Kick-off: desk-clamped monitor arm

Office fitters and home workers want a flat screen off its foot, so that the desk is clear and the screen can go where the eyes are. We'll make a monitor arm mount that clamps to the desk's edge without drilling.

**Screen.** Flat screens up to 8 kg, cables and a camera on top included, and about 800 by 340 mm. The centre of mass lies about 30 mm in front of the mounting face. Holes are to VESA MIS-D, 75 and 100 mm square, for M4 screws. One person must be able to hang the screen alone.

**Movement**
- The mounting face reaches at least 450 mm in from the desk's edge and can be pushed back again.
- Swivel at least 90 degrees each way, tilt at least 40 degrees up and down, landscape to portrait.
- Screen centre settable anywhere from 180 to 400 mm above the desk. Height is set when someone takes over a desk, then rarely touched; a key is fine for that.
- Every other move is made by hand, several times a day, with no more than 50 N at the screen's edge. The screen stays where it is let go, for years.

**Desk.** Tops 10 to 80 mm thick. Many desks stand near a wall, so the clamp may stand at most 20 mm behind the edge.

**Strength and mass.** Nothing may bend or slip at one and a half times the load at full reach, anywhere over the desk. The mount weighs at most 3.5 kg, for parcel post.

**Use.** Dry, heated rooms. Cables must be led along the arm.

**Business.** 50,000 a year, at a middle price, so cost counts in every piece. We have the usual metal-furniture shop: welding, machining, presses, tube work and a paint line. Regular suppliers do castings, extrusions, plastics, rubber, springs, turned and headed parts, and fasteners.

---

I take 80 N as the working load: the 8 kg screen with its cables and camera. Its centre is 30 mm in front of the mounting face, so at full reach everything behind it sees a long lever. That lever, and not the weight, sizes the mount.

**Height apart from reach**

The obvious arm for a screen is a sprung parallelogram that floats up and down. It needs a strong spring, double links and tuning to each screen, all for a move that the brief calls rare. I put the height on a plain pole with a clamped collar and let the arm move only level. All its pivots are then upright, weight gives no torque about them, and a little drag holds the screen.

One long link would be simplest, but it keeps the screen on a circle round the pole. Two links, 185 and 135 mm between pivots, let it come forward, go aside and fold back. With 43 mm from pole to shoulder and 36 mm across the elbow, the swivel pivot reaches 399 mm from the pole's axis. The head adds 67 mm, so the mounting face reaches 466 mm. The load is then at 496 mm: 80 N × 0.496 m = 40 N m, or about 43 N m with the arm's own weight.

The pole is steel tube, 35 mm across with a 1.5 mm wall and 457 mm long. Its stress is only 43,000 / 1,268 = 34 MPa; stiffness decides. With the collar at the top it leans 0.23 degrees, where a 25 mm tube of the same wall would lean 0.68. A tapped disc welded into its foot takes three M6 screws from below.

**Gripping the desk**

With the arm straight to one side, the mount tips over the pads' edge, 50 mm from the pole. The grip must be 80 × 446 / 50 = 714 N, and about 790 N with the arm's weight. I design for 1,200 N, which an M8 screw gives for 0.2 × 1,200 × 0.008 = 1.9 N m on the knob.

The frame is two folded brackets in 4.5 mm S355. One folded C would save screws, but its lower plate could not move. A separate jaw can be bolted 31 mm higher for thin tops, which leaves less screw standing free. The hardest-worked place is the plain strip of the base's leg, just above its ribs: 1,200 N × 49.75 mm over a modulus of 253 mm³ is 236 MPa. In 3 mm sheet it would pass 500 MPa. Countersunk screws leave only the 2.5 mm ribs standing out behind.

The M8 weld nut sits under the jaw, so the pressure plate can come right down. The price is that the nut's welds carry the grip in tension, and they need a pull test. The plate turns freely on the screw's peened tip, so it stands still against the desk.

**Pivots that nobody adjusts**

A link pinched between two flanges gets its friction from the bolt, and swinging works the bolt loose. I separate the jobs. A steel sleeve, 34 mm long, is bolted hard between the flanges at 12 N m, and the link turns round it on two glass-filled nylon bushes. A wave washer squeezed from 3.4 to 2 mm at 107 N/mm presses with 150 N and gives the drag.

The shoulder pivot carries about 39 N m. The bushes' middles are 22 mm apart, so each takes 1.8 kN, or 20 MPa over 11 by 8 mm. A 2 mm tube wall can't back a bush 8 mm long, so a steel seat tube is welded right through the link at each pivot. The bushes are reamed in line after pressing, which takes their moulding scatter out of the fit.

The links are 30 by 20 mm tube with a 2 mm wall. Solid bar would add about 1 kg and break the mass limit. Cast links would each need a die; these two share one section, sawn and drilled.

The clevises are pressed U-shapes. The collar is a square band of 3 mm steel, drawn shut by an M6 screw on two nylon liners. Its ears meet after 2 mm, so they can't be bent further. An upright gauge on the collar is read against the pole's top. It marks three settings near the top of the range.

A slackened collar would drop with the arm and the screen, 95 N in all. So a stop ring, a round band of the same steel, is clamped to the pole under it by an M6 screw. Before its ears yield they pull the band with about 600 N, which at a friction coefficient of 0.15 holds some 400 N. They sit 8 mm below its top, clear of the shoulder clevis. To go higher or lower, the screen comes off, and collar and ring move in turn, in short steps, so the arm can drop one step at most.

**Tilt, turn and hanging the screen**

Tilt does fight gravity: 80 N × 66 mm = 5.3 N m. Two nested disc springs press two nylon friction discs with 2,480 N. At 8 mm mean radius and a friction coefficient near 0.18 that holds 7 N m, and the tilt bolt adjusts it. The springs keep up the pressure as the discs wear. The yoke's edges meet shoulders on the knuckle at 45 degrees.

For portrait, a carrier plate turns on a shoulder rivet against a third disc. The VESA plate is screwed to the screen while it lies on the desk. Two rails on the plate then slide down over the carrier, a tab takes the weight, and a thumb screw stops it from lifting off. Nobody holds a screen and drives screws at once.

**Making and assembling**

At 50,000 a year, press tools suit all the sheet pieces. They ask for one thickness throughout, generous bends and holes clear of them. Clips, caps, liners, bushes and discs are moulded. The clamp screw and rivet are cold-headed in soft steel that can be peened. Fasteners, springs and weld nuts are bought. The sheet pieces, pole and links are welded where needed, then powder-coated with the threads and bearing bores masked; the sleeves and clamp screw are zinc-plated.

The pole is screwed to the base, the pads are stuck on, and the jaw follows with its screw and pressure plate already fitted. Cable clips slide onto the links before the end plugs and bushes go in. Collar, links, elbow and head are bolted into one arm, which drops over the capped pole onto the stop ring, already clamped there. The screen's plate comes last.

**Against the brief**

- Reach: met, at least 511 mm from the desk's edge; the links fold back.
- Swivel, tilt, portrait: the first two met, with 112 degrees and 45 degrees each way. With the arm straight, the widest screen meets the collar sooner, at about 96 degrees of swivel. The head turns right round for portrait, but the largest screen's corners sweep a 435 mm radius. Kept vertical, it turns clear of the desk only with its centre at 435 to 448 mm; tilted back, it can turn lower. Once upright it is 800 mm tall, so on any mount its centre must be at least 400 mm up, the top of the brief's range. Lower down the brief's demands clash, and the buyer must be asked which gives way.
- Height: met, 79 to 448 mm above the desk, with the stop ring under the collar.
- Hand force: missed in one case. Tilting a full-weight screen upward by its top or bottom edge takes (5.3 + 7) / 0.17 = 72 N, and still 62 N with the friction backed off to the least that holds. A counter-spring of 4 N m at the tilt must cure it: with the friction set to 5.5 N m, (5.3 − 4 + 5.5) / 0.17 = 40 N. Its place outside the crowded knuckle, its torque over the full tilt and its cost have to be worked out. The other moves stay below 50 N, again with a friction coefficient of 0.18: the shoulder's bushes drag with 2 × 1,800 N × 0.18 × 5.5 mm = 3.6 N m, about 8 N at 0.45 m, and the portrait turn takes at most 2 × 1,240 N × 0.18 × 8 mm = 3.6 N m, or 21 N at 0.17 m.
- Staying put for years: to be tested.
- VESA 75 and 100: met, with 5.5 mm holes.
- Hanging by one person: to be tried.
- Desk tops: met, from under 4 mm to 90 mm.
- Behind the edge: met, 16.5 mm at worst, on thick tops.
- One and a half times the load: missed at the tilt as set, since 1.5 × 5.3 = 7.9 N m overcomes its 7 N m. Set to 8 N m it would hold, but the hand force above rises to 78 N. With the counter-spring, 5.5 N m holds the remaining 7.9 − 4 = 3.9 N m. The rest is to be tested. The grip isn't shown to suffice: 1,185 N of 1,200 N leaves 1%, on an assumed thread friction, so it must go up towards the 1,500 N at which the knob is to slip. The link's end at the shoulder is tight, at an estimated 315 of 355 MPa, and needs a closer sum. I expect tiny spots to yield at the clevis welds, the upper jaw screw's countersink and the pole foot's weld, leaving a lean of perhaps 0.1 degree. That is a miss too: these welds and the sheet round that screw must be strengthened, by a stress calculation and within the mass limit.
- Mass: met as drawn, at an estimated 3.2 kg. That leaves 0.3 kg for the changes listed at the end, which have to be weighed.
- Cables: met, with a clip on each link and a loop on the pole.
- Rooms: met, since paint, zinc or blackening covers the steel outside, and dry air spares the few masked seats and the insides of the tubes.
- Cost: not costed; pieces, tools and labour have to be, at 50,000 a year, before release.

I accept some weak spots, but one must be cured. The frame starts to yield at about 1,800 N, or 2.9 N m on the knob, so the knob is for hand-tight only. A firm hand can pass that, so the knob must slip at about 2.4 N m, or 1,500 N, which makes it dearer. With a friction factor of 0.15 instead of 0.2 that would be 2,000 N, so the slip has to be set by measured grip, well clear of both 1,185 and 1,800 N. Play in the four pivots lets the head droop 4 to 6 mm, and more as the bushes bed in; the tilt joint levels the screen. The shoulder's lower flange has only 3.2 turns of thread, whose strength at 12 N m is still to be worked out. The slim gauge bends if knocked, and one screw replaces it.

Not yet in the model that follows:

- Slipping knob, stronger welds and screw seat: each holds up release.
- Counter-spring: holds it up too.

design.py (build123d, millimetres) builds the pieces and their assembly, and ends with product, the parts list, where each made piece names the folder of its shop programs. Part 1 of 2:

FILE: design.py
"""Pole-mounted monitor arm with desk clamp, two links and a quick-release VESA plate."""
from math import acos, asin, atan2, cos, degrees, hypot, pi, radians, sin, sqrt, tan

from build123d import *


# Screws and nuts
M3, M4, M6, M8, M8_AF = 3, 4, 6, 8, 13
PITCH = {M4: 0.7, M6: 1, M8: 1.25}
M3_CLEAR, M6_CLEAR, PIVOT_HOLE = 3.4, 6.6, 8.3
SINK_HOLE, SINK_D = 7.5, 13.5  # seat of an ISO 10642 M6 head
WASHER_T = 1.6
NUT_AF, NUT_H, PILOT_D, PILOT_H = {M6: 11, M8: 14}, {M6: 4.25, M8: 5.6}, {M6: 8, M8: 10.5}, {M6: 0.75, M8: 0.9}  # DIN 929 weld nuts; NUT_H is above the sheet
SPRING_D, SPRING_BORE, SPRING_T, SPRING_H = 18, 8.2, 1, 1.2  # DIN 2093, 1.5 high when free, 1240 N as fitted
DRAFT = 0.6

# Base bracket and jaw
BASE_Z, BASE_T, BASE_BEND = 182, 4.5, 4.5
BASE_R, BASE_W, BASE_BACK, BASE_DROP, BASE_CORNER = 51, 75, 59, 110, 4
JAW_PITCH = 31
RIB_H, RIB_R = 2.5, 4
BASE_RIB_Y, BASE_RIB_DROP = 22, 22
DART_Y, DART_R, DART_DEPTH = 16, 2, 1.5
JAW_BACK, JAW_DROP, JAW_H = BASE_BACK - BASE_T, 108, 56
JAW_TIP, JAW_TIP_W, JAW_TAPER, JAW_RIB_Y = -9, 56, 30, 16
GUSSET_R, GUSSET_DEPTH = 8, 4  # darts that carry the jaw's ribs round its bend
JAW_HOLES = [JAW_DROP - n * JAW_PITCH for n in (2, 3)]
PAD_D, PAD_T, PAD_R = 15, 1.5, 43
PAD_TURNS = [-90, -58, 58, 90]
SOLE_R, SOLE_HOLE, SOLE_FRONT, SOLE_REAR = 49, 34, 77, 48  # the large pad between them, widest on the screen's side

# Clamp screw, pressure plate and knob
SCREW_X, SCREW_Z, SCREW_HEAD, SCREW_L = 7, 17.5, 5.3, 107
TIP_D, TIP_L, TIP_HEAD_D, TIP_HEAD_H = 5, 2.8, 8, 1.2  # peened over the plate, which stays free to turn
DISH_L, DISH_W, DISH_T, DISH_DEPTH, DISH_RIM, DISH_FLOOR, DISH_HOLE = 72, 62, 2.5, 4, 4, 12, 5.3  # turned any way, the plate passes the tips of the jaw's screws
KNOB_R, KNOB_TIP, KNOB_WAIST, KNOB_H, KNOB_DOME = 35, 17, 22.5, 20, 110
KNOB_TAPER, KNOB_WALL, KNOB_FLAT, KNOB_TURN = 12, 2.5, 0.5, -47
HUB_AF, HUB_H, HUB_CORE = 17, 25, 12

# Pole
POLE_D, POLE_L = 35, 457
POLE_WALL, FOOT_T, FOOT_D, FOOT_PCD = 1.5, 6, 31.6, 18
CAP_T, CAP_SKIRT, CAP_RIBS, CAP_GRIP = 1.5, 10, 8, 0.22
RING_Z, RING_H, RING_WALL, RING_PLAY, RING_GRIP = 181, 35, 1.6, 0.4, 0.3
LOOP_X, LOOP_Y, LOOP_L, LOOP_W, LOOP_H, LOOP_GAP = 27, -4, 36, 18, 21, 3
KEY_HOLDERS = [(-92, 6.9), (-63, 5.8)]  # angle, bore: hex keys of 6 mm (tilt) and 5 mm (height)

# Collar and gauge
ARM_Z = BASE_Z + 358
COLLAR_W, COLLAR_H, COLLAR_T, COLLAR_BEND, PEG_HOLE = 48, 30, 3, 3, 6
EAR_GAP, EAR_END, EAR_R, EAR_HOLE_X = 2, 41, 6, 33  # the band grips within 1 mm; beyond that the ears meet and spare it
LINER_BORE, LINER_WALL, LINER_GAP, LINER_RIB, LINER_LIP, PEG_L = 35.1, 2.5, 3, 2.2, 1.6, 2  # two halves, snug fore and aft, that the band presses on the pole
DOME_AF, DOME_HEX, DOME_L = 10, 12, 20
GAUGE_L, GAUGE_W, GAUGE_T, GAUGE_R = 146, 9, 2.5, 2
GAUGE_SCREW = 10  # above the collar screw, behind the far ear
TICK_PITCH, TICK_L, TICK_W, TICK_DEPTH = 32.5, 7, 0.6, 0.2
TICKS = [15 + n * TICK_PITCH for n in (1, 2, 3)]
CATCH_H, CATCH_EAR_H, CATCH_END, CATCH_HOLE_X = 21, 13, 37.5, 30  # the stop ring, of the collar's sheet

# Links and their pivots. The legs of every U leave the die a degree open; they are drawn as their bolts hold them
LINK_H, LINK_W, LINK_WALL, LINK_R, LINK_END = 30, 20, 2, 2.5, 10
INNER_L, OUTER_L = 185, 135
SEAT_D, SEAT_HOLE, VENT_D = 16, 16.2, 4  # a steel tube, welded through the link, backs each pair of bushes
SLEEVE_D, SLEEVE_BORE = 10.85, 8.2  # the steel journal, turned, faced to length and bolted hard between the flanges
BUSH_D, BUSH_BORE, BUSH_L, BUSH_FLANGE, BUSH_T, BUSH_GRIP = 13, 11, 8, 18, 1, 0.1  # each pair is pressed into its seat, then reamed in line
WAVE_BORE, WAVE_H = 11.3, 2  # a three-turn wave washer, 3.4 high when free and 1.35 when solid, presses with 150 N for drag
PLUG_CAP, PLUG_RIM, PLUG_R = 1.5, 0.5, 4
PLUG_L, PLUG_WALL, PLUG_PLAY, PLUG_FLOAT, PLUG_GRIP = 5, 1.5, 0.25, 0.6, 0.22  # play, float and grip are a side
PLUG_RIB_Y, PLUG_RIB_Z, PLUG_RIB_SHORT, PLUG_RIB_LONG, PLUG_LEAD = 11, 16, 2, 3.5, 1  # pitches and lengths of the crush ribs
CLEVIS_GAP, CLEVIS_W, CLEVIS_DEPTH, SHOULDER_W = LINK_H + 2 * BUSH_T + WAVE_H, 22, 15, 34
SHOULDER_T, ELBOW_T, NECK_H = 4, 3, 1.5  # NECK_H: drawn, tapped collars; the shoulder's flange is tapped without one
CLIP_W, CLIP_WALL, CLIP_DROP, CLIP_LIP, CLIP_PLAY, CLIP_GRIP = 18, 1.6, 35, 11, 0.25, 0.3
INNER_CLIP, OUTER_CLIP = 95, 64

# Head
KNUCKLE_T, KNUCKLE_BEND, KNUCKLE_W, KNUCKLE_FRONT, KNUCKLE_ROOT = 3, 2.5, 30, 43, 18
CHEEK_H, CHEEK_BACK, CHEEK_R, TILT_X, TILT_MAX = 26, 17, 3, 31, 45
SPACER_D, SPACER_WALL, SPACER_L = 12, 1.5, KNUCKLE_W - 2 * KNUCKLE_T
DISC_D, DISC_BORE, DISC_T = 22, 8.4, 1
YOKE_T, YOKE_BEND, YOKE_H, YOKE_NOSE, YOKE_DEPTH, YOKE_GAP = 2.5, 2, 34, 12, 22, KNUCKLE_W + 2 * DISC_T
CORNER_R, YOKE_TAPER = KNUCKLE_BEND + KNUCKLE_T, YOKE_DEPTH - 2 * YOKE_BEND
YOKE_EDGE = atan2(YOKE_H / 2, YOKE_TAPER) + acos(YOKE_NOSE / hypot(YOKE_TAPER, YOKE_H / 2)) + radians(TILT_MAX)  # the way a cheek's edge faces at full tilt
STOP_X, STOP_W, STOP_R = TILT_X + (YOKE_NOSE - CLEVIS_GAP / 2 * sin(YOKE_EDGE)) / cos(YOKE_EDGE), 40, 1.5  # the flanges' shoulders, which that edge meets
RIVET_D, RIVET_HEAD_D, RIVET_HEAD_H, RIVET_TAIL, RIVET_HOLE = 8, 14, 2.4, 6, 6.2
CONE_D, CONE_H = 9, 2  # the rivet's set head
CARRIER_T, CARRIER_BEND, CARRIER_W, CARRIER_LOW, CARRIER_HIGH, CARRIER_NECK, CARRIER_TAB = 2.5, 1.5, 39, 26, 22, 33, 24
BOSS_D, BOSS_H = 19, 5.5  # its floor and its seat on the yoke are masked from the coat
SHIM_D, SHIM_BORE, SHIM_T = 14, 8.1, 0.5  # DIN 988
RIVET_GRIP = DISC_T + CARRIER_T + SHIM_T + 2 * SPRING_H  # two springs in series: 0.6 mm into their travel of 1 mm

# Monitor plate: VESA MIS-D, 75 and 100 mm, for M4 screws
VESA, VESA_HOLE = (75, 100), 5.5
PLATE_W, PLATE_T, PLATE_BEND, PLATE_R, PLATE_PLAY = 114, 2, 1.6, 5, 0.3
LOBE_X, LOBE_Y, WAIST_X, NOTCH_X, NOTCH_Y = 31, 33, 34.5, 16, 40
WINDOW_IN, WINDOW_OUT, WINDOW_LOW, WINDOW_HIGH, WINDOW_END, WINDOW_R = 11.5, 26, -21, 24, 3, 1
RAIL_ROOT, RAIL_WEB, RAIL_TIP, RAIL_ANGLE, RAIL_FLARE = 25, 5.2, 5.3, 60, 30  # the carrier's tapered top draws the flared tips in from 2.5 mm away
TAB_W, TAB_L, TAB_Y, TAB_R, TAB_RELIEF, THUMB_Z, THUMB_L, THUMB_HOLE = 27, 20, 40, 3, 37.5, 12.5, 6, 5

SWING, SWIVEL, TILT = 90, 5, 4
SHOULDER_X = COLLAR_W / 2 + SHOULDER_T + CLEVIS_DEPTH
ELBOW_L = 2 * (CLEVIS_DEPTH + ELBOW_T)
CARRIER_Z = PLATE_T + PLATE_PLAY
WEB_Z = CARRIER_Z + BOSS_H + CARRIER_T + DISC_T
ON_FLOOR = (Align.CENTER, Align.CENTER, Align.MIN)
FROM_LEFT = (Align.MIN, Align.CENTER)


def mirrored(half):
    """A whole outline from its +x half."""
    return [*half, *[(-x, y) for x, y in reversed(half)]]


def nose(radius, x, half):
    """A round end about the origin, with tangents to (x, +-half)."""
    touch = Vector(radius, 0).rotate(Axis.Z, degrees(atan2(half, x) + acos(radius / hypot(x, half))))
    with BuildSketch() as shape:
        with BuildLine():
            Polyline(touch, (x, half), (x, -half), (touch.X, -touch.Y))
            ThreePointArc(touch, (-radius, 0), (touch.X, -touch.Y))
        make_face()
    return shape.sketch


def u_section(gap, depth, t, bend, legs):
    """A folded U, open toward -x, with the inside of its web at x = depth."""
    with BuildSketch() as section:
        for grow, mode in ((t, Mode.ADD), (0, Mode.SUBTRACT)):
            with BuildSketch(mode=mode) as side:
                with Locations((-legs, 0)):
                    Rectangle(legs + depth + grow, gap + 2 * grow, align=FROM_LEFT)
                fillet(side.vertices().group_by(Axis.X)[-1], bend + grow)
    return section.sketch


def strip(path, t, bend):
    """Sheet of thickness t folded along a middle line."""
    with BuildSketch() as section:
        with BuildLine():
            FilletPolyline(*path, radius=bend + t / 2)
        trace(line_width=t)
    return section.sketch


def rib(t):
    """A pressed rib as seen t above the sheet's hollow side: round nose at the origin, running along -y."""
    flank = degrees(acos(1 - RIB_H / (2 * RIB_R + BASE_T)))
    with BuildPart() as bead:
        with BuildSketch(Plane.XZ) as half:
            with BuildLine():
                crest = JernArc((0, t + RIB_H), (1, 0), RIB_R + t, -flank)
                root = JernArc(crest @ 1, crest % 1, RIB_R + BASE_T - t, flank)
                Polyline(root @ 1, ((root @ 1).X, t - 1), (0, t - 1), crest @ 0)
            make_face()
        revolve(axis=Axis.Z, revolution_arc=180)
        extrude(half.sketch, BASE_DROP, dir=(0, -1, 0))
        mirror(about=Plane.YZ)
    return bead.part


def dart(t, radius, depth):
    """A dart that stiffens a bend, as seen t outside the sheet's inner face; the inner corner is the origin."""
    apex = (BASE_BEND + BASE_T - depth + radius) / sqrt(2) - BASE_BEND
    with BuildPart() as gusset, Locations((apex, 0, apex)):
        Cylinder(radius + BASE_T - t, BASE_W, rotation=(0, -45, 0))
    return gusset.part


def base_form(t):
    """All that lies inside the base bracket's L, up to t above its inner face."""
    reach = 1.3 * BASE_DROP
    with BuildPart() as form:
        with BuildSketch(Plane.XZ) as side:
            with Locations((JAW_BACK + t, t - BASE_T)):
                Rectangle(reach, reach, align=Align.MAX)
            fillet(side.vertices().sort_by(Axis((0, 0, 0), (1, 1, 0)))[-1], BASE_BEND + t)
        extrude(amount=BASE_W, both=True)
        with Locations(*[Plane((JAW_BACK, y, -BASE_RIB_DROP), (0, 1, 0), (1, 0, 0)) for y in (-BASE_RIB_Y, BASE_RIB_Y)]):
            add(rib(t))
        with Locations(*[(JAW_BACK, y, -BASE_T) for y in (-DART_Y, DART_Y)]):
            add(dart(t, DART_R, DART_DEPTH), mode=Mode.SUBTRACT)
    return form.part


def make_base_bracket():
    with BuildPart() as base:
        with BuildSketch(Plane.XY.offset(-BASE_DROP)):
            add(nose(BASE_R, JAW_BACK - 2 * BASE_BEND, BASE_W / 2))  # outline from above
            Rectangle(BASE_W, BASE_W, align=FROM_LEFT)
        extrude(amount=BASE_DROP)
        fillet(base.edges().filter_by(Axis.X).group_by(Axis.Z)[0], BASE_CORNER)
        add(base_form(BASE_T), mode=Mode.INTERSECT)
        add(base_form(0), mode=Mode.SUBTRACT)
        with Locations(*[Plane.YZ.offset(BASE_BACK).shift_origin((BASE_BACK, 0, -n * JAW_PITCH)) for n in (1, 2, 3)]):
            CounterSinkHole(SINK_HOLE / 2, SINK_D / 2, 2 * BASE_T, 90)
        with Locations(Location((0, 0, -BASE_T), (180, 0, 0))), PolarLocations(FOOT_PCD / 2, 3):
            CounterSinkHole(SINK_HOLE / 2, SINK_D / 2, 2 * BASE_T, 90)
    return base.part


def jaw_form(t):
    """All that lies inside the jaw's L, up to t below its inner face."""
    with BuildPart() as form:
        with BuildSketch(Plane.XZ) as side:
            with Locations((JAW_BACK - BASE_T + t, BASE_T - t)):
                Rectangle(BASE_DROP, BASE_DROP, align=(Align.MAX, Align.MIN))
            fillet(side.vertices().sort_by(Axis((0, 0, 0), (1, -1, 0)))[-1], BASE_BEND + t)
        extrude(amount=BASE_W, both=True)
        with Locations((JAW_BACK, -JAW_RIB_Y), (JAW_BACK, JAW_RIB_Y)):
            add(rib(BASE_T - t), rotation=(0, 0, -90), mode=Mode.SUBTRACT)
            with Locations((-BASE_T, 0, BASE_T)):
                add(dart(t, GUSSET_R, GUSSET_DEPTH), rotation=(180, 0, 0), mode=Mode.SUBTRACT)
    return form.part


def make_jaw():
    with BuildPart() as jaw:
        with BuildSketch() as plan:
            Polygon(*[(x, -y) for y, x in mirrored([(JAW_TIP_W / 2, JAW_TIP), (BASE_W / 2, JAW_TAPER), (BASE_W / 2, BASE_BACK)])], align=None)
            fillet(plan.vertices().group_by(Axis.X)[0], BASE_CORNER)
        extrude(amount=JAW_H)
        fillet(jaw.edges().group_by(Axis.Z)[-1].filter_by(Axis.X), BASE_CORNER)
        add(jaw_form(BASE_T), mode=Mode.INTERSECT)
        add(jaw_form(0), mode=Mode.SUBTRACT)
        with Locations((SCREW_X, 0, BASE_T)):
            Hole(PILOT_D[M8] / 2)
        with Locations(*[Location((JAW_BACK, 0, z), (0, 90, 0)) for z in JAW_HOLES]):
            Hole(PILOT_D[M6] / 2, 2 * BASE_T)
    return jaw.part


def make_clamp_screw(peened=True):
    with BuildPart() as screw:
        with BuildSketch():
            RegularPolygon(M8_AF / 2, 6, major_radius=False)
        extrude(amount=SCREW_HEAD)
        Cylinder(M8 / 2, SCREW_L, align=ON_FLOOR)
        with Locations((0, 0, SCREW_L)):
            Cylinder(TIP_D / 2, TIP_L + (0 if peened else TIP_HEAD_H * (TIP_HEAD_D / TIP_D) ** 2), align=ON_FLOOR)
        if peened:
            with Locations((0, 0, SCREW_L + TIP_L)):
                Cylinder(TIP_HEAD_D / 2, TIP_HEAD_H, align=ON_FLOOR)
    return screw.part


def dish_form(z):
    """The hollow of the pressure plate, with its floor at z."""
    with BuildPart() as form:
        with BuildSketch(Plane.XY.offset(z)):
            SlotOverall(DISH_FLOOR + 2, DISH_FLOOR, rotation=90)
        with BuildSketch(Plane.XY.offset(z + DISH_DEPTH)):
            SlotOverall(DISH_L - 2 * DISH_RIM, DISH_W - 2 * DISH_RIM, rotation=90)
        loft()
        with Locations((0, 0, z + DISH_DEPTH)):
            Box(1.5 * DISH_L, 1.5 * DISH_L, DISH_W / 2, align=ON_FLOOR)
    return form.part


def make_pressure_plate():
    with BuildPart() as plate:
        with BuildSketch():
            SlotOverall(DISH_L, DISH_W, rotation=90)  # outline from above
            Circle(DISH_HOLE / 2, mode=Mode.SUBTRACT)
        extrude(amount=DISH_DEPTH + DISH_T)
        add(dish_form(0), mode=Mode.INTERSECT)
        add(dish_form(DISH_T), mode=Mode.SUBTRACT)
    return plate.part


def knob_body(inset):
    """The three-lobed, domed body of the knob, inset from its skin."""
    lobe = [Vector(KNOB_R, -KNOB_TIP / 2), Vector(KNOB_R, KNOB_TIP / 2), Vector(KNOB_WAIST, 0).rotate(Axis.Z, 60)]
    with BuildPart() as body:
        with BuildSketch(Plane.XY.offset(KNOB_H)):
            Polygon(*[corner.rotate(Axis.Z, turn) for turn in (0, 120, 240) for corner in lobe], align=None)
            if inset:
                offset(amount=-inset, kind=Kind.INTERSECTION)
        extrude(amount=-KNOB_H)
        draft(body.faces().filter_by(Axis.Z, reverse=True), Plane.XY.offset(KNOB_H), -KNOB_TAPER)
        with Locations((0, 0, KNOB_DOME - KNOB_FLAT)):
            Sphere(KNOB_DOME - inset, rotation=(90, 0, 0), mode=Mode.INTERSECT)
    return body.part


def make_knob():
    with BuildPart() as knob:
        add(knob_body(0))
        fillet(knob.edges().filter_by(lambda e: e.geom_type == GeomType.LINE and e.bounding_box().size.Z > 1), 1.5)
        add(knob_body(KNOB_WALL), mode=Mode.SUBTRACT)
        with BuildSketch(Plane.XY.offset(1.5)):
            RegularPolygon(HUB_AF / 2 + 0.2, 6, major_radius=False)
        extrude(amount=HUB_H - 1.5, taper=DRAFT)
        with BuildPart() as webs:
            with BuildSketch(), PolarLocations(KNOB_R / 2, 3):
                Rectangle(KNOB_R - 4, 0.7 * KNOB_WALL)
            extrude(amount=KNOB_H - 2, taper=DRAFT)
            add(knob_body(1), mode=Mode.INTERSECT)
        with BuildSketch():
            Circle(HUB_CORE / 2 + 0.3)  # cored under the screw's head
        extrude(amount=SCREW_Z, taper=1, mode=Mode.SUBTRACT)
        with Locations((0, 0, SCREW_Z)):
            add(make_clamp_screw(), mode=Mode.SUBTRACT)
    return knob.part


def make_ring(outside, bore, height):
    """Tubes, discs and washers."""
    with BuildPart() as ring:
        Cylinder(outside / 2, height, align=ON_FLOOR)
        if bore:
            Hole(bore / 2)
    return ring.part


def make_desk_pad():
    return make_ring(PAD_D, 0, PAD_T)


def make_base_pad():
    with BuildPart() as pad:
        with BuildSketch():
            Circle(SOLE_R)
            Polygon((-SOLE_R, -SOLE_FRONT / 2), (SOLE_R, -SOLE_REAR / 2), (SOLE_R, SOLE_REAR / 2), (-SOLE_R, SOLE_FRONT / 2), align=None, mode=Mode.INTERSECT)
            Circle(SOLE_HOLE / 2, mode=Mode.SUBTRACT)
        extrude(amount=PAD_T)
    return pad.part


def make_pole():
    return make_ring(POLE_D, POLE_D - 2 * POLE_WALL, POLE_L)


def make_bush_seat():
    return make_ring(SEAT_D, BUSH_D, LINK_H)  # ground flush with the link and reamed after welding


def make_pivot_sleeve():
    return make_ring(SLEEVE_D, SLEEVE_BORE, CLEVIS_GAP)


def make_tilt_spacer():
    return make_ring(SPACER_D, SPACER_D - 2 * SPACER_WALL, SPACER_L)


def make_friction_disc():
    return make_ring(DISC_D, DISC_BORE, DISC_T)


def make_pole_foot():
    with BuildPart() as foot:  # welded in from below and dressed flush
        Cylinder(FOOT_D / 2, FOOT_T, align=ON_FLOOR)
        with PolarLocations(FOOT_PCD / 2, 3):
            Hole(M6 / 2)
    return foot.part


def make_pole_cap():
    bore = POLE_D / 2 - POLE_WALL
    with BuildPart() as cap:
        Cylinder(POLE_D / 2, CAP_T, align=ON_FLOOR)
        fillet(cap.edges().sort_by(Axis.Z)[-1], 1)
        with BuildSketch():  # skirt and crush ribs
            Circle(bore - 0.5)
            Circle(bore - 0.5 - CAP_T, mode=Mode.SUBTRACT)
        extrude(amount=-CAP_SKIRT, taper=DRAFT)
        with BuildSketch(), PolarLocations(bore - 0.5, CAP_RIBS):
            Circle(0.5 + CAP_GRIP)
        extrude(amount=-0.6 * CAP_SKIRT, taper=DRAFT)
        with Locations((0, 0, -0.6 * CAP_SKIRT)), PolarLocations(bore - 0.5, CAP_RIBS):  # lead-in
            Cone(0.2, 0.4 + CAP_GRIP, 0.2 * CAP_SKIRT, align=(Align.CENTER, Align.CENTER, Align.MAX))
    return cap.part

def make_pole_clip():
    outside = POLE_D / 2 + RING_PLAY + RING_WALL
    with BuildPart() as clip:
        with BuildSketch(), Locations((LOOP_X, LOOP_Y)):
            SlotOverall(LOOP_L, LOOP_W, rotation=90)
        extrude(amount=LOOP_H / 2, taper=1)
        with BuildSketch():
            SlotArc(CenterArc((0, 0), outside, KEY_HOLDERS[0][0], 65, mode=Mode.PRIVATE), 1.5 * RING_WALL)
        extrude(amount=LOOP_H / 2, taper=1)
        with BuildSketch():
            with Locations((LOOP_X, LOOP_Y)):
                SlotOverall(LOOP_L - 2 * RING_WALL, LOOP_W - 2 * RING_WALL, rotation=90)
            with Locations((0, LOOP_Y)):  # cables slip in here
                Rectangle(outside + LOOP_GAP, LOOP_L, align=Align.MIN)
        extrude(amount=LOOP_H / 2, taper=-1, mode=Mode.SUBTRACT)
        for turn, key in KEY_HOLDERS:
            with BuildSketch(), PolarLocations(outside + key / 2, 1, turn):
                Circle(key / 2 + 1.3)
            extrude(amount=LOOP_H / 2, taper=1)
            with BuildSketch(), PolarLocations(outside + key / 2 + 0.2, 1, turn):
                Circle(key / 2)
                Rectangle(key, 0.7 * key, align=FROM_LEFT)
            extrude(amount=LOOP_H / 2, taper=-1, mode=Mode.SUBTRACT)
        with BuildSketch():
            Circle(outside)
            Circle(outside - RING_WALL, mode=Mode.SUBTRACT)
        extrude(amount=RING_H / 2, taper=DRAFT)
        with BuildSketch(), PolarLocations(POLE_D / 2 - RING_GRIP + 1, 3):  # the ring springs on three ribs
            Circle(1)
        extrude(amount=LOOP_H / 2, taper=2)
        mirror(about=Plane.XY)
    return clip.part

def make_collar():
    """A square band; the screw through its ears draws it shut on the liners."""
    side, ear = (COLLAR_W - COLLAR_T) / 2, (EAR_GAP + COLLAR_T) / 2
    half = [(EAR_END, ear), (side, ear), (side, side), (-side, side)]
    with BuildPart() as collar:
        extrude(strip([*half, *[(x, -y) for x, y in reversed(half)]], COLLAR_T, COLLAR_BEND), COLLAR_H / 2, both=True)
        fillet(collar.edges().group_by(Axis.X)[-1].filter_by(Axis.Y), EAR_R)
        with BuildSketch(Plane.XZ):
            Circle(PEG_HOLE / 2)
            with Locations((EAR_HOLE_X, 0)):
                Circle(M6_CLEAR / 2)
        extrude(amount=COLLAR_W, both=True, mode=Mode.SUBTRACT)
        with BuildSketch(Plane.XZ), Locations((EAR_HOLE_X, GAUGE_SCREW)):
            Circle(M3 / 2)
        extrude(amount=-COLLAR_W, mode=Mode.SUBTRACT)
    return collar.part


def make_collar_liner():
    seat, lip = COLLAR_W / 2 - COLLAR_T, COLLAR_W / 2 - 0.5
    split_face = Plane.ZX.offset(LINER_GAP / 2)
    shelves = [(COLLAR_H / 2 - LINER_RIB, LINER_RIB, seat), (-LINER_RIB / 2, LINER_RIB, seat),
               (-COLLAR_H / 2 - 0.5, LINER_RIB, seat), (-COLLAR_H / 2 - LINER_LIP, LINER_LIP, lip)]
    with BuildPart() as liner:
        for z, thick, reach in shelves:
            with BuildPart() as shelf:
                with BuildSketch(split_face), Locations((z, 0)):
                    Rectangle(thick, 2 * seat, align=FROM_LEFT)  # the lip lies under the side walls only, clear of the clevis's lower weld
                extrude(amount=reach - LINER_GAP / 2, taper=DRAFT)
                fillet(shelf.edges().group_by(Axis.Y)[-1].filter_by(Axis.Z), COLLAR_BEND + 1)
        Cylinder(LINER_BORE / 2 + LINER_WALL, COLLAR_H - 1)
        with BuildSketch(Plane.ZX.offset(LINER_BORE / 2)):
            Circle(PEG_HOLE / 2 - 0.1)
        extrude(amount=seat + PEG_L - LINER_BORE / 2, taper=1)
        with BuildSketch(Plane.ZX.offset(seat + PEG_L)):
            Circle(PEG_HOLE / 4)
        extrude(amount=-PEG_L - 1, taper=2, mode=Mode.SUBTRACT)
        Hole(LINER_BORE / 2)
        split(bisect_by=split_face)
    return liner.part


def make_stop_ring():
    """A round band, clamped to the pole under the collar. Its ears lie low and pass under the shoulder clevis."""
    bore, ear = LINER_BORE / 2, EAR_GAP / 2
    bend_y, bend_r = ear + COLLAR_T + COLLAR_BEND, bore + COLLAR_T + COLLAR_BEND  # centre of the ear's bend: height and distance from the axis
    root, turn = sqrt(bend_r ** 2 - bend_y ** 2), degrees(asin(bend_y / bend_r))
    with BuildPart() as ring:
        with BuildSketch():
            with BuildLine():
                inner_bend = JernArc((root, ear), (-1, 0), COLLAR_BEND + COLLAR_T, turn - 90)
                inside = JernArc(inner_bend @ 1, inner_bend % 1, bore, 180 - turn)
                outer_bend = JernArc((root, ear + COLLAR_T), (-1, 0), COLLAR_BEND, turn - 90)
                outside = JernArc(outer_bend @ 1, outer_bend % 1, bore + COLLAR_T, 180 - turn)
                Line(inside @ 1, outside @ 1)
                Polyline((root, ear), (CATCH_END, ear), (CATCH_END, ear + COLLAR_T), (root, ear + COLLAR_T))
            make_face()
        extrude(amount=CATCH_H)
        mirror(about=Plane.XZ)
        with BuildSketch(Plane.XZ), Locations((POLE_D / 2 - COLLAR_T, CATCH_EAR_H)):
            RectangleRounded(POLE_D, POLE_D, COLLAR_T, align=(Align.MIN, Align.MIN))
        extrude(amount=COLLAR_W, both=True, mode=Mode.SUBTRACT)
        fillet(ring.edges().group_by(Axis.X)[-1].filter_by(Axis.Y), EAR_R)
        for hole, depth in ((M6_CLEAR, COLLAR_W), (PILOT_D[M6], -COLLAR_W)):  # the weld nut sits on the far ear
            with BuildSketch(Plane.XZ), Locations((CATCH_HOLE_X, CATCH_EAR_H / 2)):
                Circle(hole / 2)
            extrude(amount=depth, mode=Mode.SUBTRACT)
    return ring.part


def make_height_gauge():
    """Its foot stands on the dome nut's upper flat, which keeps it upright."""
    with BuildPart() as gauge:
        with BuildSketch() as outline:
            with Locations((0, DOME_AF / 2)):
                Rectangle(GAUGE_W, GAUGE_L - DOME_AF / 2, align=(Align.CENTER, Align.MIN))
            fillet(outline.vertices().group_by(Axis.Y)[-1], GAUGE_R)
            with Locations((0, GAUGE_SCREW)):
                Circle(M3_CLEAR / 2, mode=Mode.SUBTRACT)
        extrude(amount=GAUGE_T)
        with BuildSketch(Plane.XY.offset(GAUGE_T)), Locations(*[(0, y) for y in TICKS]):  # ticks, read against the pole's top
            Rectangle(TICK_L, TICK_W)
        extrude(amount=-TICK_DEPTH, mode=Mode.SUBTRACT)
    return gauge.part


def make_clevis(t, width, necked):
    """The pivot bolt passes through the upper flange and the sleeve, and screws through the lower flange."""
    with BuildPart() as clevis:
        with BuildSketch(Plane.XZ):
            add(u_section(CLEVIS_GAP, CLEVIS_DEPTH, t, t, CLEVIS_W))
        extrude(amount=width / 2, both=True)
        with BuildSketch():
            add(nose(CLEVIS_W / 2, CLEVIS_DEPTH - t, width / 2))
            with Locations((CLEVIS_DEPTH - t, 0)):
                Rectangle(2 * t, width, align=FROM_LEFT)
        extrude(amount=CLEVIS_GAP, both=True, mode=Mode.INTERSECT)
        if necked:
            with Locations((0, 0, -CLEVIS_GAP / 2 - t - NECK_H)):
                Cylinder((M8 + t) / 2, NECK_H, align=ON_FLOOR)
        Hole(M8 / 2)
        Cylinder(PIVOT_HOLE / 2, CLEVIS_GAP, align=ON_FLOOR, mode=Mode.SUBTRACT)
    return clevis.part


def make_shoulder_clevis():
    return make_clevis(SHOULDER_T, SHOULDER_W, necked=False)


def make_elbow_clevis():
    return make_clevis(ELBOW_T, CLEVIS_W, necked=True)


def make_link(length, clip):
    with BuildPart() as link:
        with BuildSketch(Plane.YZ.offset(-LINK_END)):
            RectangleRounded(LINK_W, LINK_H, LINK_R)
            RectangleRounded(LINK_W - 2 * LINK_WALL, LINK_H - 2 * LINK_WALL, LINK_R - LINK_WALL, mode=Mode.SUBTRACT)
        extrude(amount=length + 2 * LINK_END)
        with Locations((0, 0), (length, 0)):
            Hole(SEAT_HOLE / 2)
        with Locations((clip, 0, -LINK_H / 2)):  # vents and drains the hollow between the seats, under the cable clip
            Cylinder(VENT_D / 2, LINK_WALL, align=ON_FLOOR, mode=Mode.SUBTRACT)
    return link.part


def make_inner_link():
    return make_link(INNER_L, INNER_CLIP)


def make_outer_link():
    return make_link(OUTER_L, OUTER_CLIP)


def make_link_plug():
    """Closes the tube's end and carries no load. Only its cap locates it; eight crush ribs hold it."""
    mouth, rib_r = Plane.YZ.offset(-LINK_END), PLUG_PLAY + PLUG_GRIP
    width, height = [size - 2 * (LINK_WALL + PLUG_PLAY) for size in (LINK_W, LINK_H)]
    with BuildPart() as plug:
        with BuildSketch(mouth):
            RectangleRounded(width, height, PLUG_WALL + 0.5)
            RectangleRounded(width - 2 * PLUG_WALL, height - 2 * PLUG_WALL, 0.5, mode=Mode.SUBTRACT)
        extrude(amount=PLUG_L, taper=DRAFT)
        Cylinder(SEAT_D / 2 + PLUG_FLOAT, LINK_H, mode=Mode.SUBTRACT)  # the skirt stays clear of the seat
        for across, up, length in ((width, PLUG_RIB_Z, PLUG_RIB_LONG), (PLUG_RIB_Y, height, PLUG_RIB_SHORT)):
            with BuildSketch(mouth), GridLocations(across, up, 2, 2):
                Circle(rib_r)
            extrude(amount=length, taper=DRAFT)
            with Locations(mouth.offset(length)), GridLocations(across, up, 2, 2):
                Cone(rib_r - 0.1, 0.1, PLUG_LEAD, align=ON_FLOOR)
        with BuildSketch(mouth):
            RectangleRounded(LINK_W - 2 * PLUG_RIM, LINK_H - 2 * PLUG_RIM, PLUG_R)  # round corners clear the bends of the clevis
        extrude(amount=-PLUG_CAP)
        fillet(plug.faces().sort_by(Axis.X)[0].edges(), PLUG_CAP - PLUG_RIM)
    return plug.part


def make_pivot_bush():
    with BuildPart() as bush:
        Cylinder(BUSH_FLANGE / 2, BUSH_T, align=ON_FLOOR)
        with BuildSketch():  # no draft, so that it bears over its whole length
            Circle((BUSH_D + BUSH_GRIP) / 2)
        extrude(amount=-BUSH_L)
        chamfer(bush.edges().sort_by(Axis.Z)[0], 0.3)
        Hole(BUSH_BORE / 2)
    return bush.part


def make_cable_clip():
    """A closed band, slid on before the link's plugs."""
    y, z = LINK_W / 2 + CLIP_PLAY, LINK_H / 2 + CLIP_PLAY
    hook = [(-y - CLIP_WALL / 2, -z), (-y - CLIP_WALL / 2, CLIP_WALL / 2 - CLIP_DROP), (y + CLIP_WALL / 2, CLIP_WALL / 2 - CLIP_DROP), (y + CLIP_WALL / 2, CLIP_LIP - CLIP_DROP)]
    with BuildPart() as clip:
        with BuildSketch(Plane.YZ):
            RectangleRounded(2 * (y + CLIP_WALL), 2 * (z + CLIP_WALL), CLIP_WALL)
            add(strip(hook, CLIP_WALL, 0.6))
            with Locations((-y, -z - CLIP_WALL - 5)):  # ledge for a hex key
                Rectangle(2.5 * CLIP_WALL, 0.75 * CLIP_WALL, align=FROM_LEFT)
            RectangleRounded(2 * y, 2 * z, LINK_R, mode=Mode.SUBTRACT)
        extrude(amount=CLIP_W / 2, taper=DRAFT, both=True)
        with BuildSketch(Plane.YZ), PolarLocations(LINK_W / 2 - CLIP_GRIP + 1, 2):  # the side walls spring on two ribs
            Circle(1)
        extrude(amount=CLIP_W / 2, taper=2, both=True)
    return clip.part


def make_knuckle():
    """A box folded from a cross: two flanges take the swivel bolt, two cheeks the tilt bolt. The flanges' shoulders stop the yoke."""
    web = KNUCKLE_FRONT - KNUCKLE_T
    with BuildPart() as knuckle:
        with BuildSketch(Plane.XZ):
            add(u_section(CLEVIS_GAP, web, KNUCKLE_T, KNUCKLE_BEND, CLEVIS_W))
        extrude(amount=STOP_W / 2, both=True)
        with BuildSketch() as flange:
            add(nose(CLEVIS_W / 2, STOP_X, STOP_W / 2))
            Rectangle(KNUCKLE_FRONT, KNUCKLE_ROOT, align=FROM_LEFT)
            fillet(flange.vertices().group_by(Axis.X)[-2], STOP_R)
        extrude(amount=CLEVIS_GAP, both=True, mode=Mode.INTERSECT)
        with BuildPart() as cheeks:
            extrude(u_section(SPACER_L, web, KNUCKLE_T, KNUCKLE_BEND, -CHEEK_BACK), CHEEK_H / 2, both=True)
            fillet(cheeks.edges().group_by(Axis.X)[0].filter_by(Axis.Y), CHEEK_R)
        with Locations((0, 0, -CLEVIS_GAP / 2 - KNUCKLE_T - NECK_H)):
            Cylinder((M8 + KNUCKLE_T) / 2, NECK_H, align=ON_FLOOR)
        Hole(M8 / 2)
        Cylinder(PIVOT_HOLE / 2, CLEVIS_GAP, align=ON_FLOOR, mode=Mode.SUBTRACT)
        with Locations(Location((TILT_X, 0, 0), (90, 0, 0))):
            Hole(PIVOT_HOLE / 2)
    return knuckle.part


def make_tilt_yoke():
    with BuildPart() as yoke:
        extrude(u_section(YOKE_GAP, YOKE_DEPTH, YOKE_T, YOKE_BEND, YOKE_H), YOKE_H / 2, both=True)
        with BuildSketch(Plane.XZ):
            add(nose(YOKE_NOSE, YOKE_TAPER, YOKE_H / 2))
            with Locations((YOKE_TAPER, 0)):
                Rectangle(YOKE_H, YOKE_H, align=FROM_LEFT)
            Circle(PIVOT_HOLE / 2, mode=Mode.SUBTRACT)
        extrude(amount=YOKE_GAP, both=True, mode=Mode.INTERSECT)
        with BuildSketch(Plane.XZ):  # seat of the weld nut
            Circle(PILOT_D[M8] / 2)
        extrude(amount=YOKE_GAP, mode=Mode.SUBTRACT)
        with Locations(Location((YOKE_DEPTH, 0, 0), (0, -90, 0))):
            Hole(RIVET_HOLE / 2)
    return yoke.part


def make_pivot_rivet(peened=True):
    cone = Cone(CONE_D / 2, CONE_D / 2 - CONE_H, CONE_H, align=ON_FLOOR, mode=Mode.PRIVATE)
    with BuildPart() as rivet:
        with Locations((0, 0, -RIVET_HEAD_H)):
            Cylinder(RIVET_HEAD_D / 2, RIVET_HEAD_H, align=ON_FLOOR)
        fillet(rivet.edges().sort_by(Axis.Z)[0], 0.5)
        Cylinder(RIVET_D / 2, RIVET_GRIP, align=ON_FLOOR)
        Cylinder(RIVET_TAIL / 2, RIVET_GRIP + YOKE_T + (0 if peened else cone.volume / (pi * RIVET_TAIL ** 2 / 4)), align=ON_FLOOR)
        if peened:
            with Locations((0, 0, RIVET_GRIP + YOKE_T)):
                add(cone)
    return rivet.part


def top_tab(width, t, bend, top, length, hole, at):
    """A tab folded back from a plate's top edge, with its outer face at y = top."""
    with BuildPart() as tab:
        with BuildSketch(Plane.YZ):
            add(strip([(top - bend - 2 * t, t / 2), (top - t / 2, t / 2), (top - t / 2, length)], t, bend))
        extrude(amount=width / 2, both=True)
        fillet(tab.edges().group_by(Axis.Z)[-1].filter_by(Axis.Y), TAB_R)
        with Locations(Location((0, top, at), (90, 0, 0))):
            Hole(hole / 2)
    return tab.part


CARRIER_EDGE = [(CARRIER_W / 2, -CARRIER_LOW), (CARRIER_W / 2, CARRIER_HIGH), (CARRIER_TAB / 2, CARRIER_NECK)]
PLATE_FOOT = [(NOTCH_X, -NOTCH_Y), (LOBE_X, -PLATE_W / 2), (PLATE_W / 2, -PLATE_W / 2), (PLATE_W / 2, -LOBE_Y)]
RAIL_KNEE = RAIL_ROOT - (PLATE_BEND + PLATE_T / 2) * tan(radians(RAIL_ANGLE / 2))


def make_carrier():
    with BuildPart() as carrier:
        with BuildSketch() as outline:
            Polygon(*mirrored([*CARRIER_EDGE, (CARRIER_TAB / 2, TAB_Y - CARRIER_T - CARRIER_BEND)]), align=None)
            fillet(outline.vertices().sort_by(Axis.Y)[:-2], TAB_R)
        extrude(amount=CARRIER_T)
        add(top_tab(CARRIER_TAB, CARRIER_T, CARRIER_BEND, TAB_Y, TAB_L - CARRIER_Z, M4, THUMB_Z - CARRIER_Z))
        for z, mode in ((CARRIER_T, Mode.ADD), (0, Mode.SUBTRACT)):  # the rivet's head lies in this boss
            with Locations((0, 0, z)):
                Cone(BOSS_D / 2 + BOSS_H, BOSS_D / 2, BOSS_H, align=ON_FLOOR, mode=mode)
        Hole(SPRING_BORE / 2)
    return carrier.part


def plate_half():
    with BuildSketch() as half:
        with BuildLine():
            Polyline((0, -NOTCH_Y), *PLATE_FOOT)
            ThreePointArc(PLATE_FOOT[-1], (WAIST_X, 0), (PLATE_W / 2, LOBE_Y))
            Polyline(*[(x, -y) for x, y in reversed(PLATE_FOOT)], (NOTCH_X, TAB_RELIEF), (0, TAB_RELIEF), (0, -NOTCH_Y))
        make_face()
        corners = half.vertices().filter_by(lambda v: v.X > 0 and abs(v.Y - TAB_RELIEF) > 0.1)
        fillet(corners.filter_by(lambda v: v.X + abs(v.Y) > PLATE_W - 1), PLATE_R)
        fillet(corners.filter_by(lambda v: v.X + abs(v.Y) < PLATE_W - 1), PLATE_T)
    return half.sketch


def make_vesa_plate():
    """Its two rails slide down over the carrier until the top tabs meet."""
    knee = Vector(RAIL_KNEE, PLATE_T / 2)
    heel = knee + Vector(-RAIL_WEB, 0).rotate(Axis.Z, -RAIL_ANGLE)
    rail = [(WINDOW_OUT, PLATE_T / 2), knee, heel, heel + Vector(-RAIL_TIP, 0).rotate(Axis.Z, -RAIL_FLARE)]
    middle, height = (WINDOW_LOW + WINDOW_HIGH) / 2, WINDOW_HIGH - WINDOW_LOW
    with BuildPart() as plate:
        with BuildSketch():
            add(plate_half())
            with Locations((WINDOW_IN, middle)):
                Rectangle(RAIL_ROOT - WINDOW_IN, height - WINDOW_END, align=FROM_LEFT, mode=Mode.SUBTRACT)
                with GridLocations(0, height - WINDOW_END, 1, 2):  # round-ended reliefs beside the rail
                    RectangleRounded(WINDOW_OUT - WINDOW_IN, WINDOW_END, WINDOW_R, align=FROM_LEFT, mode=Mode.SUBTRACT)
        extrude(amount=PLATE_T)
        with BuildSketch(Plane.XZ.offset(-middle)):
            add(strip(rail, PLATE_T, PLATE_BEND))
        extrude(amount=height / 2 - WINDOW_END, both=True)
        mirror(about=Plane.YZ)
        add(top_tab(TAB_W, PLATE_T, PLATE_BEND, TAB_Y + PLATE_T, TAB_L, THUMB_HOLE, THUMB_Z))
        for pitch in VESA:
            with GridLocations(pitch, pitch, 2, 2):
                Hole(VESA_HOLE / 2)
    return plate.part


def make_socket_screw(d, length, head, key, socket):
    """A bought screw: head is its outline (r, z) from the shank outward."""
    with BuildPart() as screw:
        with BuildSketch(Plane.XZ):
            Polygon((0, -length), (d / 2 - 0.6, -length), (d / 2, 0.6 - length), *head, (0, head[-1][1]), align=None)
        revolve(axis=Axis.Z)
        with BuildSketch(Plane.XY.offset(head[-1][1])):
            RegularPolygon(key / 2, 6, major_radius=False)
        extrude(amount=-socket, mode=Mode.SUBTRACT)
    return screw.part


def make_cap_screw(d, length, head_d, key):
    return make_socket_screw(d, length, [(d / 2, 0), (head_d / 2, 0), (head_d / 2, 0.9 * d), (head_d / 2 - 0.1 * d, d)], key, 0.55 * d)


def make_sunk_screw(length):
    return make_socket_screw(M6, length, [(M6 / 2, -3.72), (6.72, 0)], 4, 2.6)


def make_button_screw(length):
    with BuildPart() as screw:
        add(make_socket_screw(M8, length, [(M8 / 2, 0), (7, 0), (7, 4.4)], 5, 2.6))
        fillet(screw.edges().filter_by(GeomType.CIRCLE).sort_by(Axis.Z)[-1], 3.7)
    return screw.part


def make_gauge_screw():
    return make_socket_screw(M3, 5, [(M3 / 2, 0), (2.85, 0), (2.85, 0.4), (2.3, 1.1), (1.3, 1.65)], 2, 1)


def make_nut(d, af, height, dome=0):
    with BuildPart() as nut:
        with BuildSketch():
            RegularPolygon(af / 2, 6, major_radius=False)
        extrude(amount=height)
        if dome:
            Cylinder(0.475 * af, dome, align=ON_FLOOR)
            fillet(nut.edges().sort_by(Axis.Z)[-1], 0.45 * af)
        Cylinder(d / 2, dome - af / 2 if dome else height, align=ON_FLOOR, mode=Mode.SUBTRACT)
    return nut.part


def make_weld_nut(d):
    """Its pilot centres it in the sheet's hole."""
    with BuildPart() as nut:
        add(make_nut(d, NUT_AF[d], NUT_H[d]))
        with Locations((0, 0, -PILOT_H[d])):
            add(make_ring(PILOT_D[d] - 0.1, d, PILOT_H[d]))
    return nut.part


def make_disc_spring():
    cone = SPRING_H - SPRING_T
    with BuildPart() as spring:
        with BuildSketch(Plane.XZ):
            Polygon((SPRING_BORE / 2, cone), (SPRING_D / 2, 0), (SPRING_D / 2, SPRING_T), (SPRING_BORE / 2, SPRING_H), align=None)
        revolve(axis=Axis.Z)
    return spring.part


def make_thumb_screw():
    with BuildPart() as screw:
        with BuildSketch(Plane.XY.offset(2.5)):
            Circle(7.5)
            with PolarLocations(7.7, 22):
                Circle(0.7, mode=Mode.SUBTRACT)
        extrude(amount=6.5)
        Cylinder(4, 2.5, align=ON_FLOOR)
        with BuildSketch():
            Circle(M4 / 2)
        extrude(amount=-THUMB_L)
    return screw.part


def stop_angle(x, y):
    """How far a link swings from straight until its side meets the corner (x, y) of a bracket."""
    return round(180 - degrees(atan2(y, x) + asin(LINK_W / 2 / hypot(x, y))), 1)


if __name__ == "__main__":
    FLIP, HALF_TURN = Rot(180, 0, 0), Rot(0, 0, 180)
    base, jaw, collar = Pos(0, 0, BASE_Z), Pos(0, 0, BASE_Z - JAW_DROP), Pos(0, 0, ARM_Z)
    knob = Pos(SCREW_X, 0, 0) * Rot(0, 0, KNOB_TURN)
    ear = collar * Pos(EAR_HOLE_X, 0, 0)

    ear_near, ear_far = [ear * Rot(s * 90, 0, 0) * Pos(0, 0, EAR_GAP / 2 + COLLAR_T) for s in (1, -1)]
    catch = collar * Pos(0, 0, -COLLAR_H / 2 - LINER_LIP - CATCH_H)
    catch_near, catch_far = [catch * Pos(CATCH_HOLE_X, 0, CATCH_EAR_H / 2) * Rot(s * 90, 0, 0) * Pos(0, 0, EAR_GAP / 2 + COLLAR_T) for s in (1, -1)]
    inner = collar * Pos(-SHOULDER_X, 0, 0) * Rot(0, 0, 180 + SWING)
    elbow = inner * Pos(INNER_L, 0, 0)
    outer = elbow * Pos(ELBOW_L, 0, 0)
    wrist = outer * Pos(OUTER_L, 0, 0)
    head = wrist * Rot(0, 0, SWIVEL)
    yoke = head * Pos(TILT_X, 0, 0) * Rot(0, TILT, 0)
    cheeks = [head * Pos(TILT_X, 0, 0) * Rot(s * 90, 0, 0) for s in (-1, 1)]
    plate = yoke * Plane((YOKE_DEPTH + YOKE_T + WEB_Z, 0, 0), (0, -1, 0), (-1, 0, 0)).location
    boss = plate * Pos(0, 0, CARRIER_Z + BOSS_H)
    pivots = [inner, elbow, outer, wrist]
    bolt_tops = [pivot * Pos(0, 0, CLEVIS_GAP / 2 + t) for pivot, t in zip(pivots, (SHOULDER_T, ELBOW_T, ELBOW_T, KNUCKLE_T))]
    low = Pos(0, 0, -WAVE_H / 2)  # the links lie under their wave washers
    gauge = ear * Pos(0, EAR_GAP / 2 + COLLAR_T + GAUGE_T, 0) * Rot(90, 0, 0)
    springs = boss * Pos(0, 0, -SHIM_T - SPRING_H)
    stack = YOKE_GAP / 2 + YOKE_T

    pad, sleeve, bush, disc, spring = make_desk_pad(), make_pivot_sleeve(), make_pivot_bush(), make_friction_disc(), make_disc_spring()
    liner, elbow_clevis, seat, plug, clip = make_collar_liner(), make_elbow_clevis(), make_bush_seat(), make_link_plug(), make_cable_clip()
    sunk_screw, pivot_bolt, nut, small_nut = make_sunk_screw(14), make_button_screw(45), make_weld_nut(M8), make_weld_nut(M6)
    collar_washer, pivot_washer, wave_washer = make_ring(12, 6.4, WASHER_T), make_ring(16, 8.4, WASHER_T), make_ring(BUSH_FLANGE, WAVE_BORE, WAVE_H)
    assembly = Compound(children=[
        base * make_base_bracket(),  # Base bracket-1
        *[base * Rot(0, 0, turn) * Pos(PAD_R, 0, -BASE_T - PAD_T) * pad for turn in PAD_TURNS],  # Desk pad
        base * Pos(0, 0, -BASE_T - PAD_T) * make_base_pad(),  # Base pad-1
        jaw * make_jaw(),  # Jaw-1
        *[jaw * Pos(BASE_BACK, 0, z) * Rot(0, 90, 0) * sunk_screw for z in JAW_HOLES],  # Sunk screw
        *[jaw * Pos(JAW_BACK - BASE_T, 0, z) * Rot(0, -90, 0) * small_nut for z in JAW_HOLES],  # Small weld nut
        jaw * Pos(SCREW_X, 0, 0) * FLIP * nut,  # Weld nut-1
        knob * Pos(0, 0, SCREW_Z) * make_clamp_screw(),  # Clamp screw-1
        knob * make_knob(),  # Knob-1

        Pos(SCREW_X, 0, SCREW_Z + SCREW_L) * make_pressure_plate(),  # Pressure plate-1
        base * make_pole(),  # Pole-1
        base * make_pole_foot(),  # Pole foot-1
        *[base * Pos(0, 0, -BASE_T) * FLIP * place * sunk_screw for place in PolarLocations(FOOT_PCD / 2, 3)],  # Sunk screw
        base * Pos(0, 0, POLE_L) * make_pole_cap(),  # Pole cap-1
        base * Pos(0, 0, RING_Z) * make_pole_clip(),  # Pole clip-1
        collar * make_collar(),  # Collar-1
        *[collar * Rot(0, 0, turn) * liner for turn in (0, 180)],  # Collar liner
        *[ear_near * Pos(0, 0, n * WASHER_T) * collar_washer for n in (0, 1)],  # Collar washer
        ear_near * Pos(0, 0, 2 * WASHER_T) * make_cap_screw(M6, 20, 10, 5),  # Collar screw-1
        ear_far * make_nut(M6, DOME_AF, DOME_HEX, DOME_L),  # Dome nut-1
        gauge * make_height_gauge(),  # Height gauge-1
        gauge * Pos(0, GAUGE_SCREW, 0) * FLIP * make_gauge_screw(),  # Gauge screw-1
        catch * make_stop_ring(),  # Stop ring-1
        catch_far * small_nut,  # Small weld nut-3
        catch_near * collar_washer,  # Collar washer-3
        catch_near * Pos(0, 0, WASHER_T) * make_cap_screw(M6, 16, 10, 5),  # Ring screw-1
        collar * Pos(-SHOULDER_X, 0, 0) * make_shoulder_clevis(),  # Shoulder clevis-1
        inner * low * make_inner_link(),  # Inner link-1
        outer * low * make_outer_link(),  # Outer link-1
        *[pivot * low * Pos(0, 0, -LINK_H / 2) * seat for pivot in pivots],  # Bush seat
        *[end * low * plug for end in (inner, elbow * HALF_TURN, outer, wrist * HALF_TURN)],  # Link plug
        *[pivot * low * side * Pos(0, 0, LINK_H / 2) * bush for pivot in pivots for side in (Pos(), FLIP)],  # Pivot bush
        *[pivot * Pos(0, 0, -CLEVIS_GAP / 2) * sleeve for pivot in pivots],  # Pivot sleeve
        *[pivot * Pos(0, 0, CLEVIS_GAP / 2 - WAVE_H) * wave_washer for pivot in pivots],  # Wave washer
        *[place * elbow_clevis for place in (elbow, outer * HALF_TURN)],  # Elbow clevis
        *[top * pivot_washer for top in bolt_tops],  # Pivot washer
        *[top * Pos(0, 0, WASHER_T) * pivot_bolt for top in bolt_tops],  # Pivot bolt, thread lock
        *[place * low * clip for place in (inner * Pos(INNER_CLIP, 0, 0), outer * Pos(OUTER_CLIP, 0, 0))],  # Cable clip
        head * make_knuckle(),  # Knuckle-1
        cheeks[0] * Pos(0, 0, -SPACER_L / 2) * make_tilt_spacer(),  # Tilt spacer-1
        *[cheek * Pos(0, 0, KNUCKLE_W / 2) * disc for cheek in cheeks],  # Friction disc
        *[cheeks[0] * Pos(0, 0, stack + n * SPRING_T) * spring for n in (0, 1)],  # Disc spring
        cheeks[0] * Pos(0, 0, stack + SPRING_T + SPRING_H) * make_cap_screw(M8, 50, 13, 6),  # Tilt bolt-1
        cheeks[1] * Pos(0, 0, stack) * nut,  # Weld nut-2
        yoke * make_tilt_yoke(),  # Tilt yoke-1
        boss * Pos(0, 0, CARRIER_T) * disc,  # Friction disc-3
        boss * FLIP * make_ring(SHIM_D, SHIM_BORE, SHIM_T),  # Thrust washer-1
        *[springs * side * spring for side in (Pos(), FLIP)],  # Disc spring
        springs * Pos(0, 0, -SPRING_H) * make_pivot_rivet(),  # Pivot rivet-1
        plate * Pos(0, 0, CARRIER_Z) * make_carrier(),  # Carrier-1
        plate * make_vesa_plate(),  # VESA plate-1
        plate * Pos(0, TAB_Y + PLATE_T, THUMB_Z) * Rot(-90, 0, 0) * make_thumb_screw(),  # Thumb screw-1
    ])

    def at(place, x=0, y=0, z=0):
        return list((place * Pos(x, y, z)).position)

    def way(place, x=0, y=0, z=0):
        return list((place * Pos(x, y, z)).position - place.position)

    def copies(name, *numbers):
        return [f"{name}-{n}" for n in numbers]

    def made(name, material, finish, **more):
        return {name: {"folder": name.lower().replace(" ", "_"), "material": material, "finish": finish, **more}}

    def bought(name, what, finish="blackened steel", **more):
        return {name: {"bought": what, "finish": finish, **more}}

    def put(names, direction=None, travel=30):
        names = [n if n[-1].isdigit() or n[0] == "@" else n + "-1" for n in ([names] if isinstance(names, str) else names)]
        return {"put": names, "from": direction, "travel": travel} if direction else {"put": names}

    def thread(male, d, start, end):
        return [{"male": male, "d": d, "pitch": PITCH[d], "from": [0, 0, start], "to": [0, 0, end]}]

    def pin(n):
        return [f"{name}-{n}" for name in ("Pivot sleeve", "Wave washer", "Pivot washer", "Pivot bolt, thread lock")]

    def link_steps(name, n):
        ends = (2 * n - 1, 2 * n)
        return [put(name), put(copies("Bush seat", *ends), UP, 35),
                put(f"Cable clip-{n}", IN, 120), put(f"Link plug-{ends[0]}", IN, 45), put(f"Link plug-{ends[1]}", OUT, 45),
                put(copies("Pivot bush", *[2 * e - 1 for e in ends]), UP), put(copies("Pivot bush", *[2 * e for e in ends]), DOWN),  # then reamed in place
                put(copies("Pivot sleeve", *ends), UP, 35), put(copies("Wave washer", *ends), UP)]

    UP, DOWN, REAR, NEAR, FAR = [0, 0, 1], [0, 0, -1], [1, 0, 0], [0, -1, 0], [0, 1, 0]
    OUT, IN, FRONT, LEFT, RIGHT = way(inner, x=1), way(inner, x=-1), way(yoke, x=1), way(head, y=1), way(head, y=-1)
    S235, DC01, NYLON, POWDER, BLACK = "mild steel S235", "steel DC01", "PA6-GF30", "#1c1c1e paint", "#1c1c1e plastic"
    S355 = "structural steel S355"
    SWEEP, FOLD, TURN = stop_angle(CLEVIS_DEPTH, SHOULDER_W / 2), stop_angle(CLEVIS_DEPTH, CLEVIS_W / 2), stop_angle(CHEEK_BACK, KNUCKLE_W / 2)
    DISH_SEAT = RIB_H - DISH_DEPTH * (2 * JAW_RIB_Y - DISH_FLOOR - 2) / (DISH_L - 2 * DISH_RIM - DISH_FLOOR - 2)  # its slope lands on the jaw's ribs
    CLAMP_UP = round((BASE_Z - JAW_DROP - NUT_H[M8] - HUB_H) / PITCH[M8] * 360)
    CLAMP_DOWN = round((BASE_Z - JAW_DROP + BASE_T + DISH_SEAT - SCREW_Z - SCREW_L) / PITCH[M8] * 360)
    UNLOCKED = round((THUMB_L + 1) / PITCH[M4] * 360)
    RING_DOWN, RING_UP = RING_H / 2 - RING_Z, ARM_Z - COLLAR_H / 2 - LINER_LIP - CATCH_H - BASE_Z - RING_Z - RING_H / 2
    LOWEST = RING_DOWN - RING_UP
    PADS = [*copies("Desk pad", 1, 2, 3, 4), "Base pad-1"]
    hinges = [("shoulder", "collar", "inner link", inner, SWEEP, SWING, "Shoulder clevis-1", "Inner link-1"),
              ("inner elbow", "inner link", "elbow", elbow, FOLD, 0, "Elbow clevis-1", "Inner link-1"),
              ("outer elbow", "elbow", "outer link", outer, FOLD, 0, "Elbow clevis-2", "Outer link-1"),
              ("swivel", "outer link", "knuckle", wrist, TURN, SWIVEL, "Knuckle-1", "Outer link-1")]

    product = {
        "name": "Pole-mounted monitor arm with desk clamp",
        "yearly": 50000,
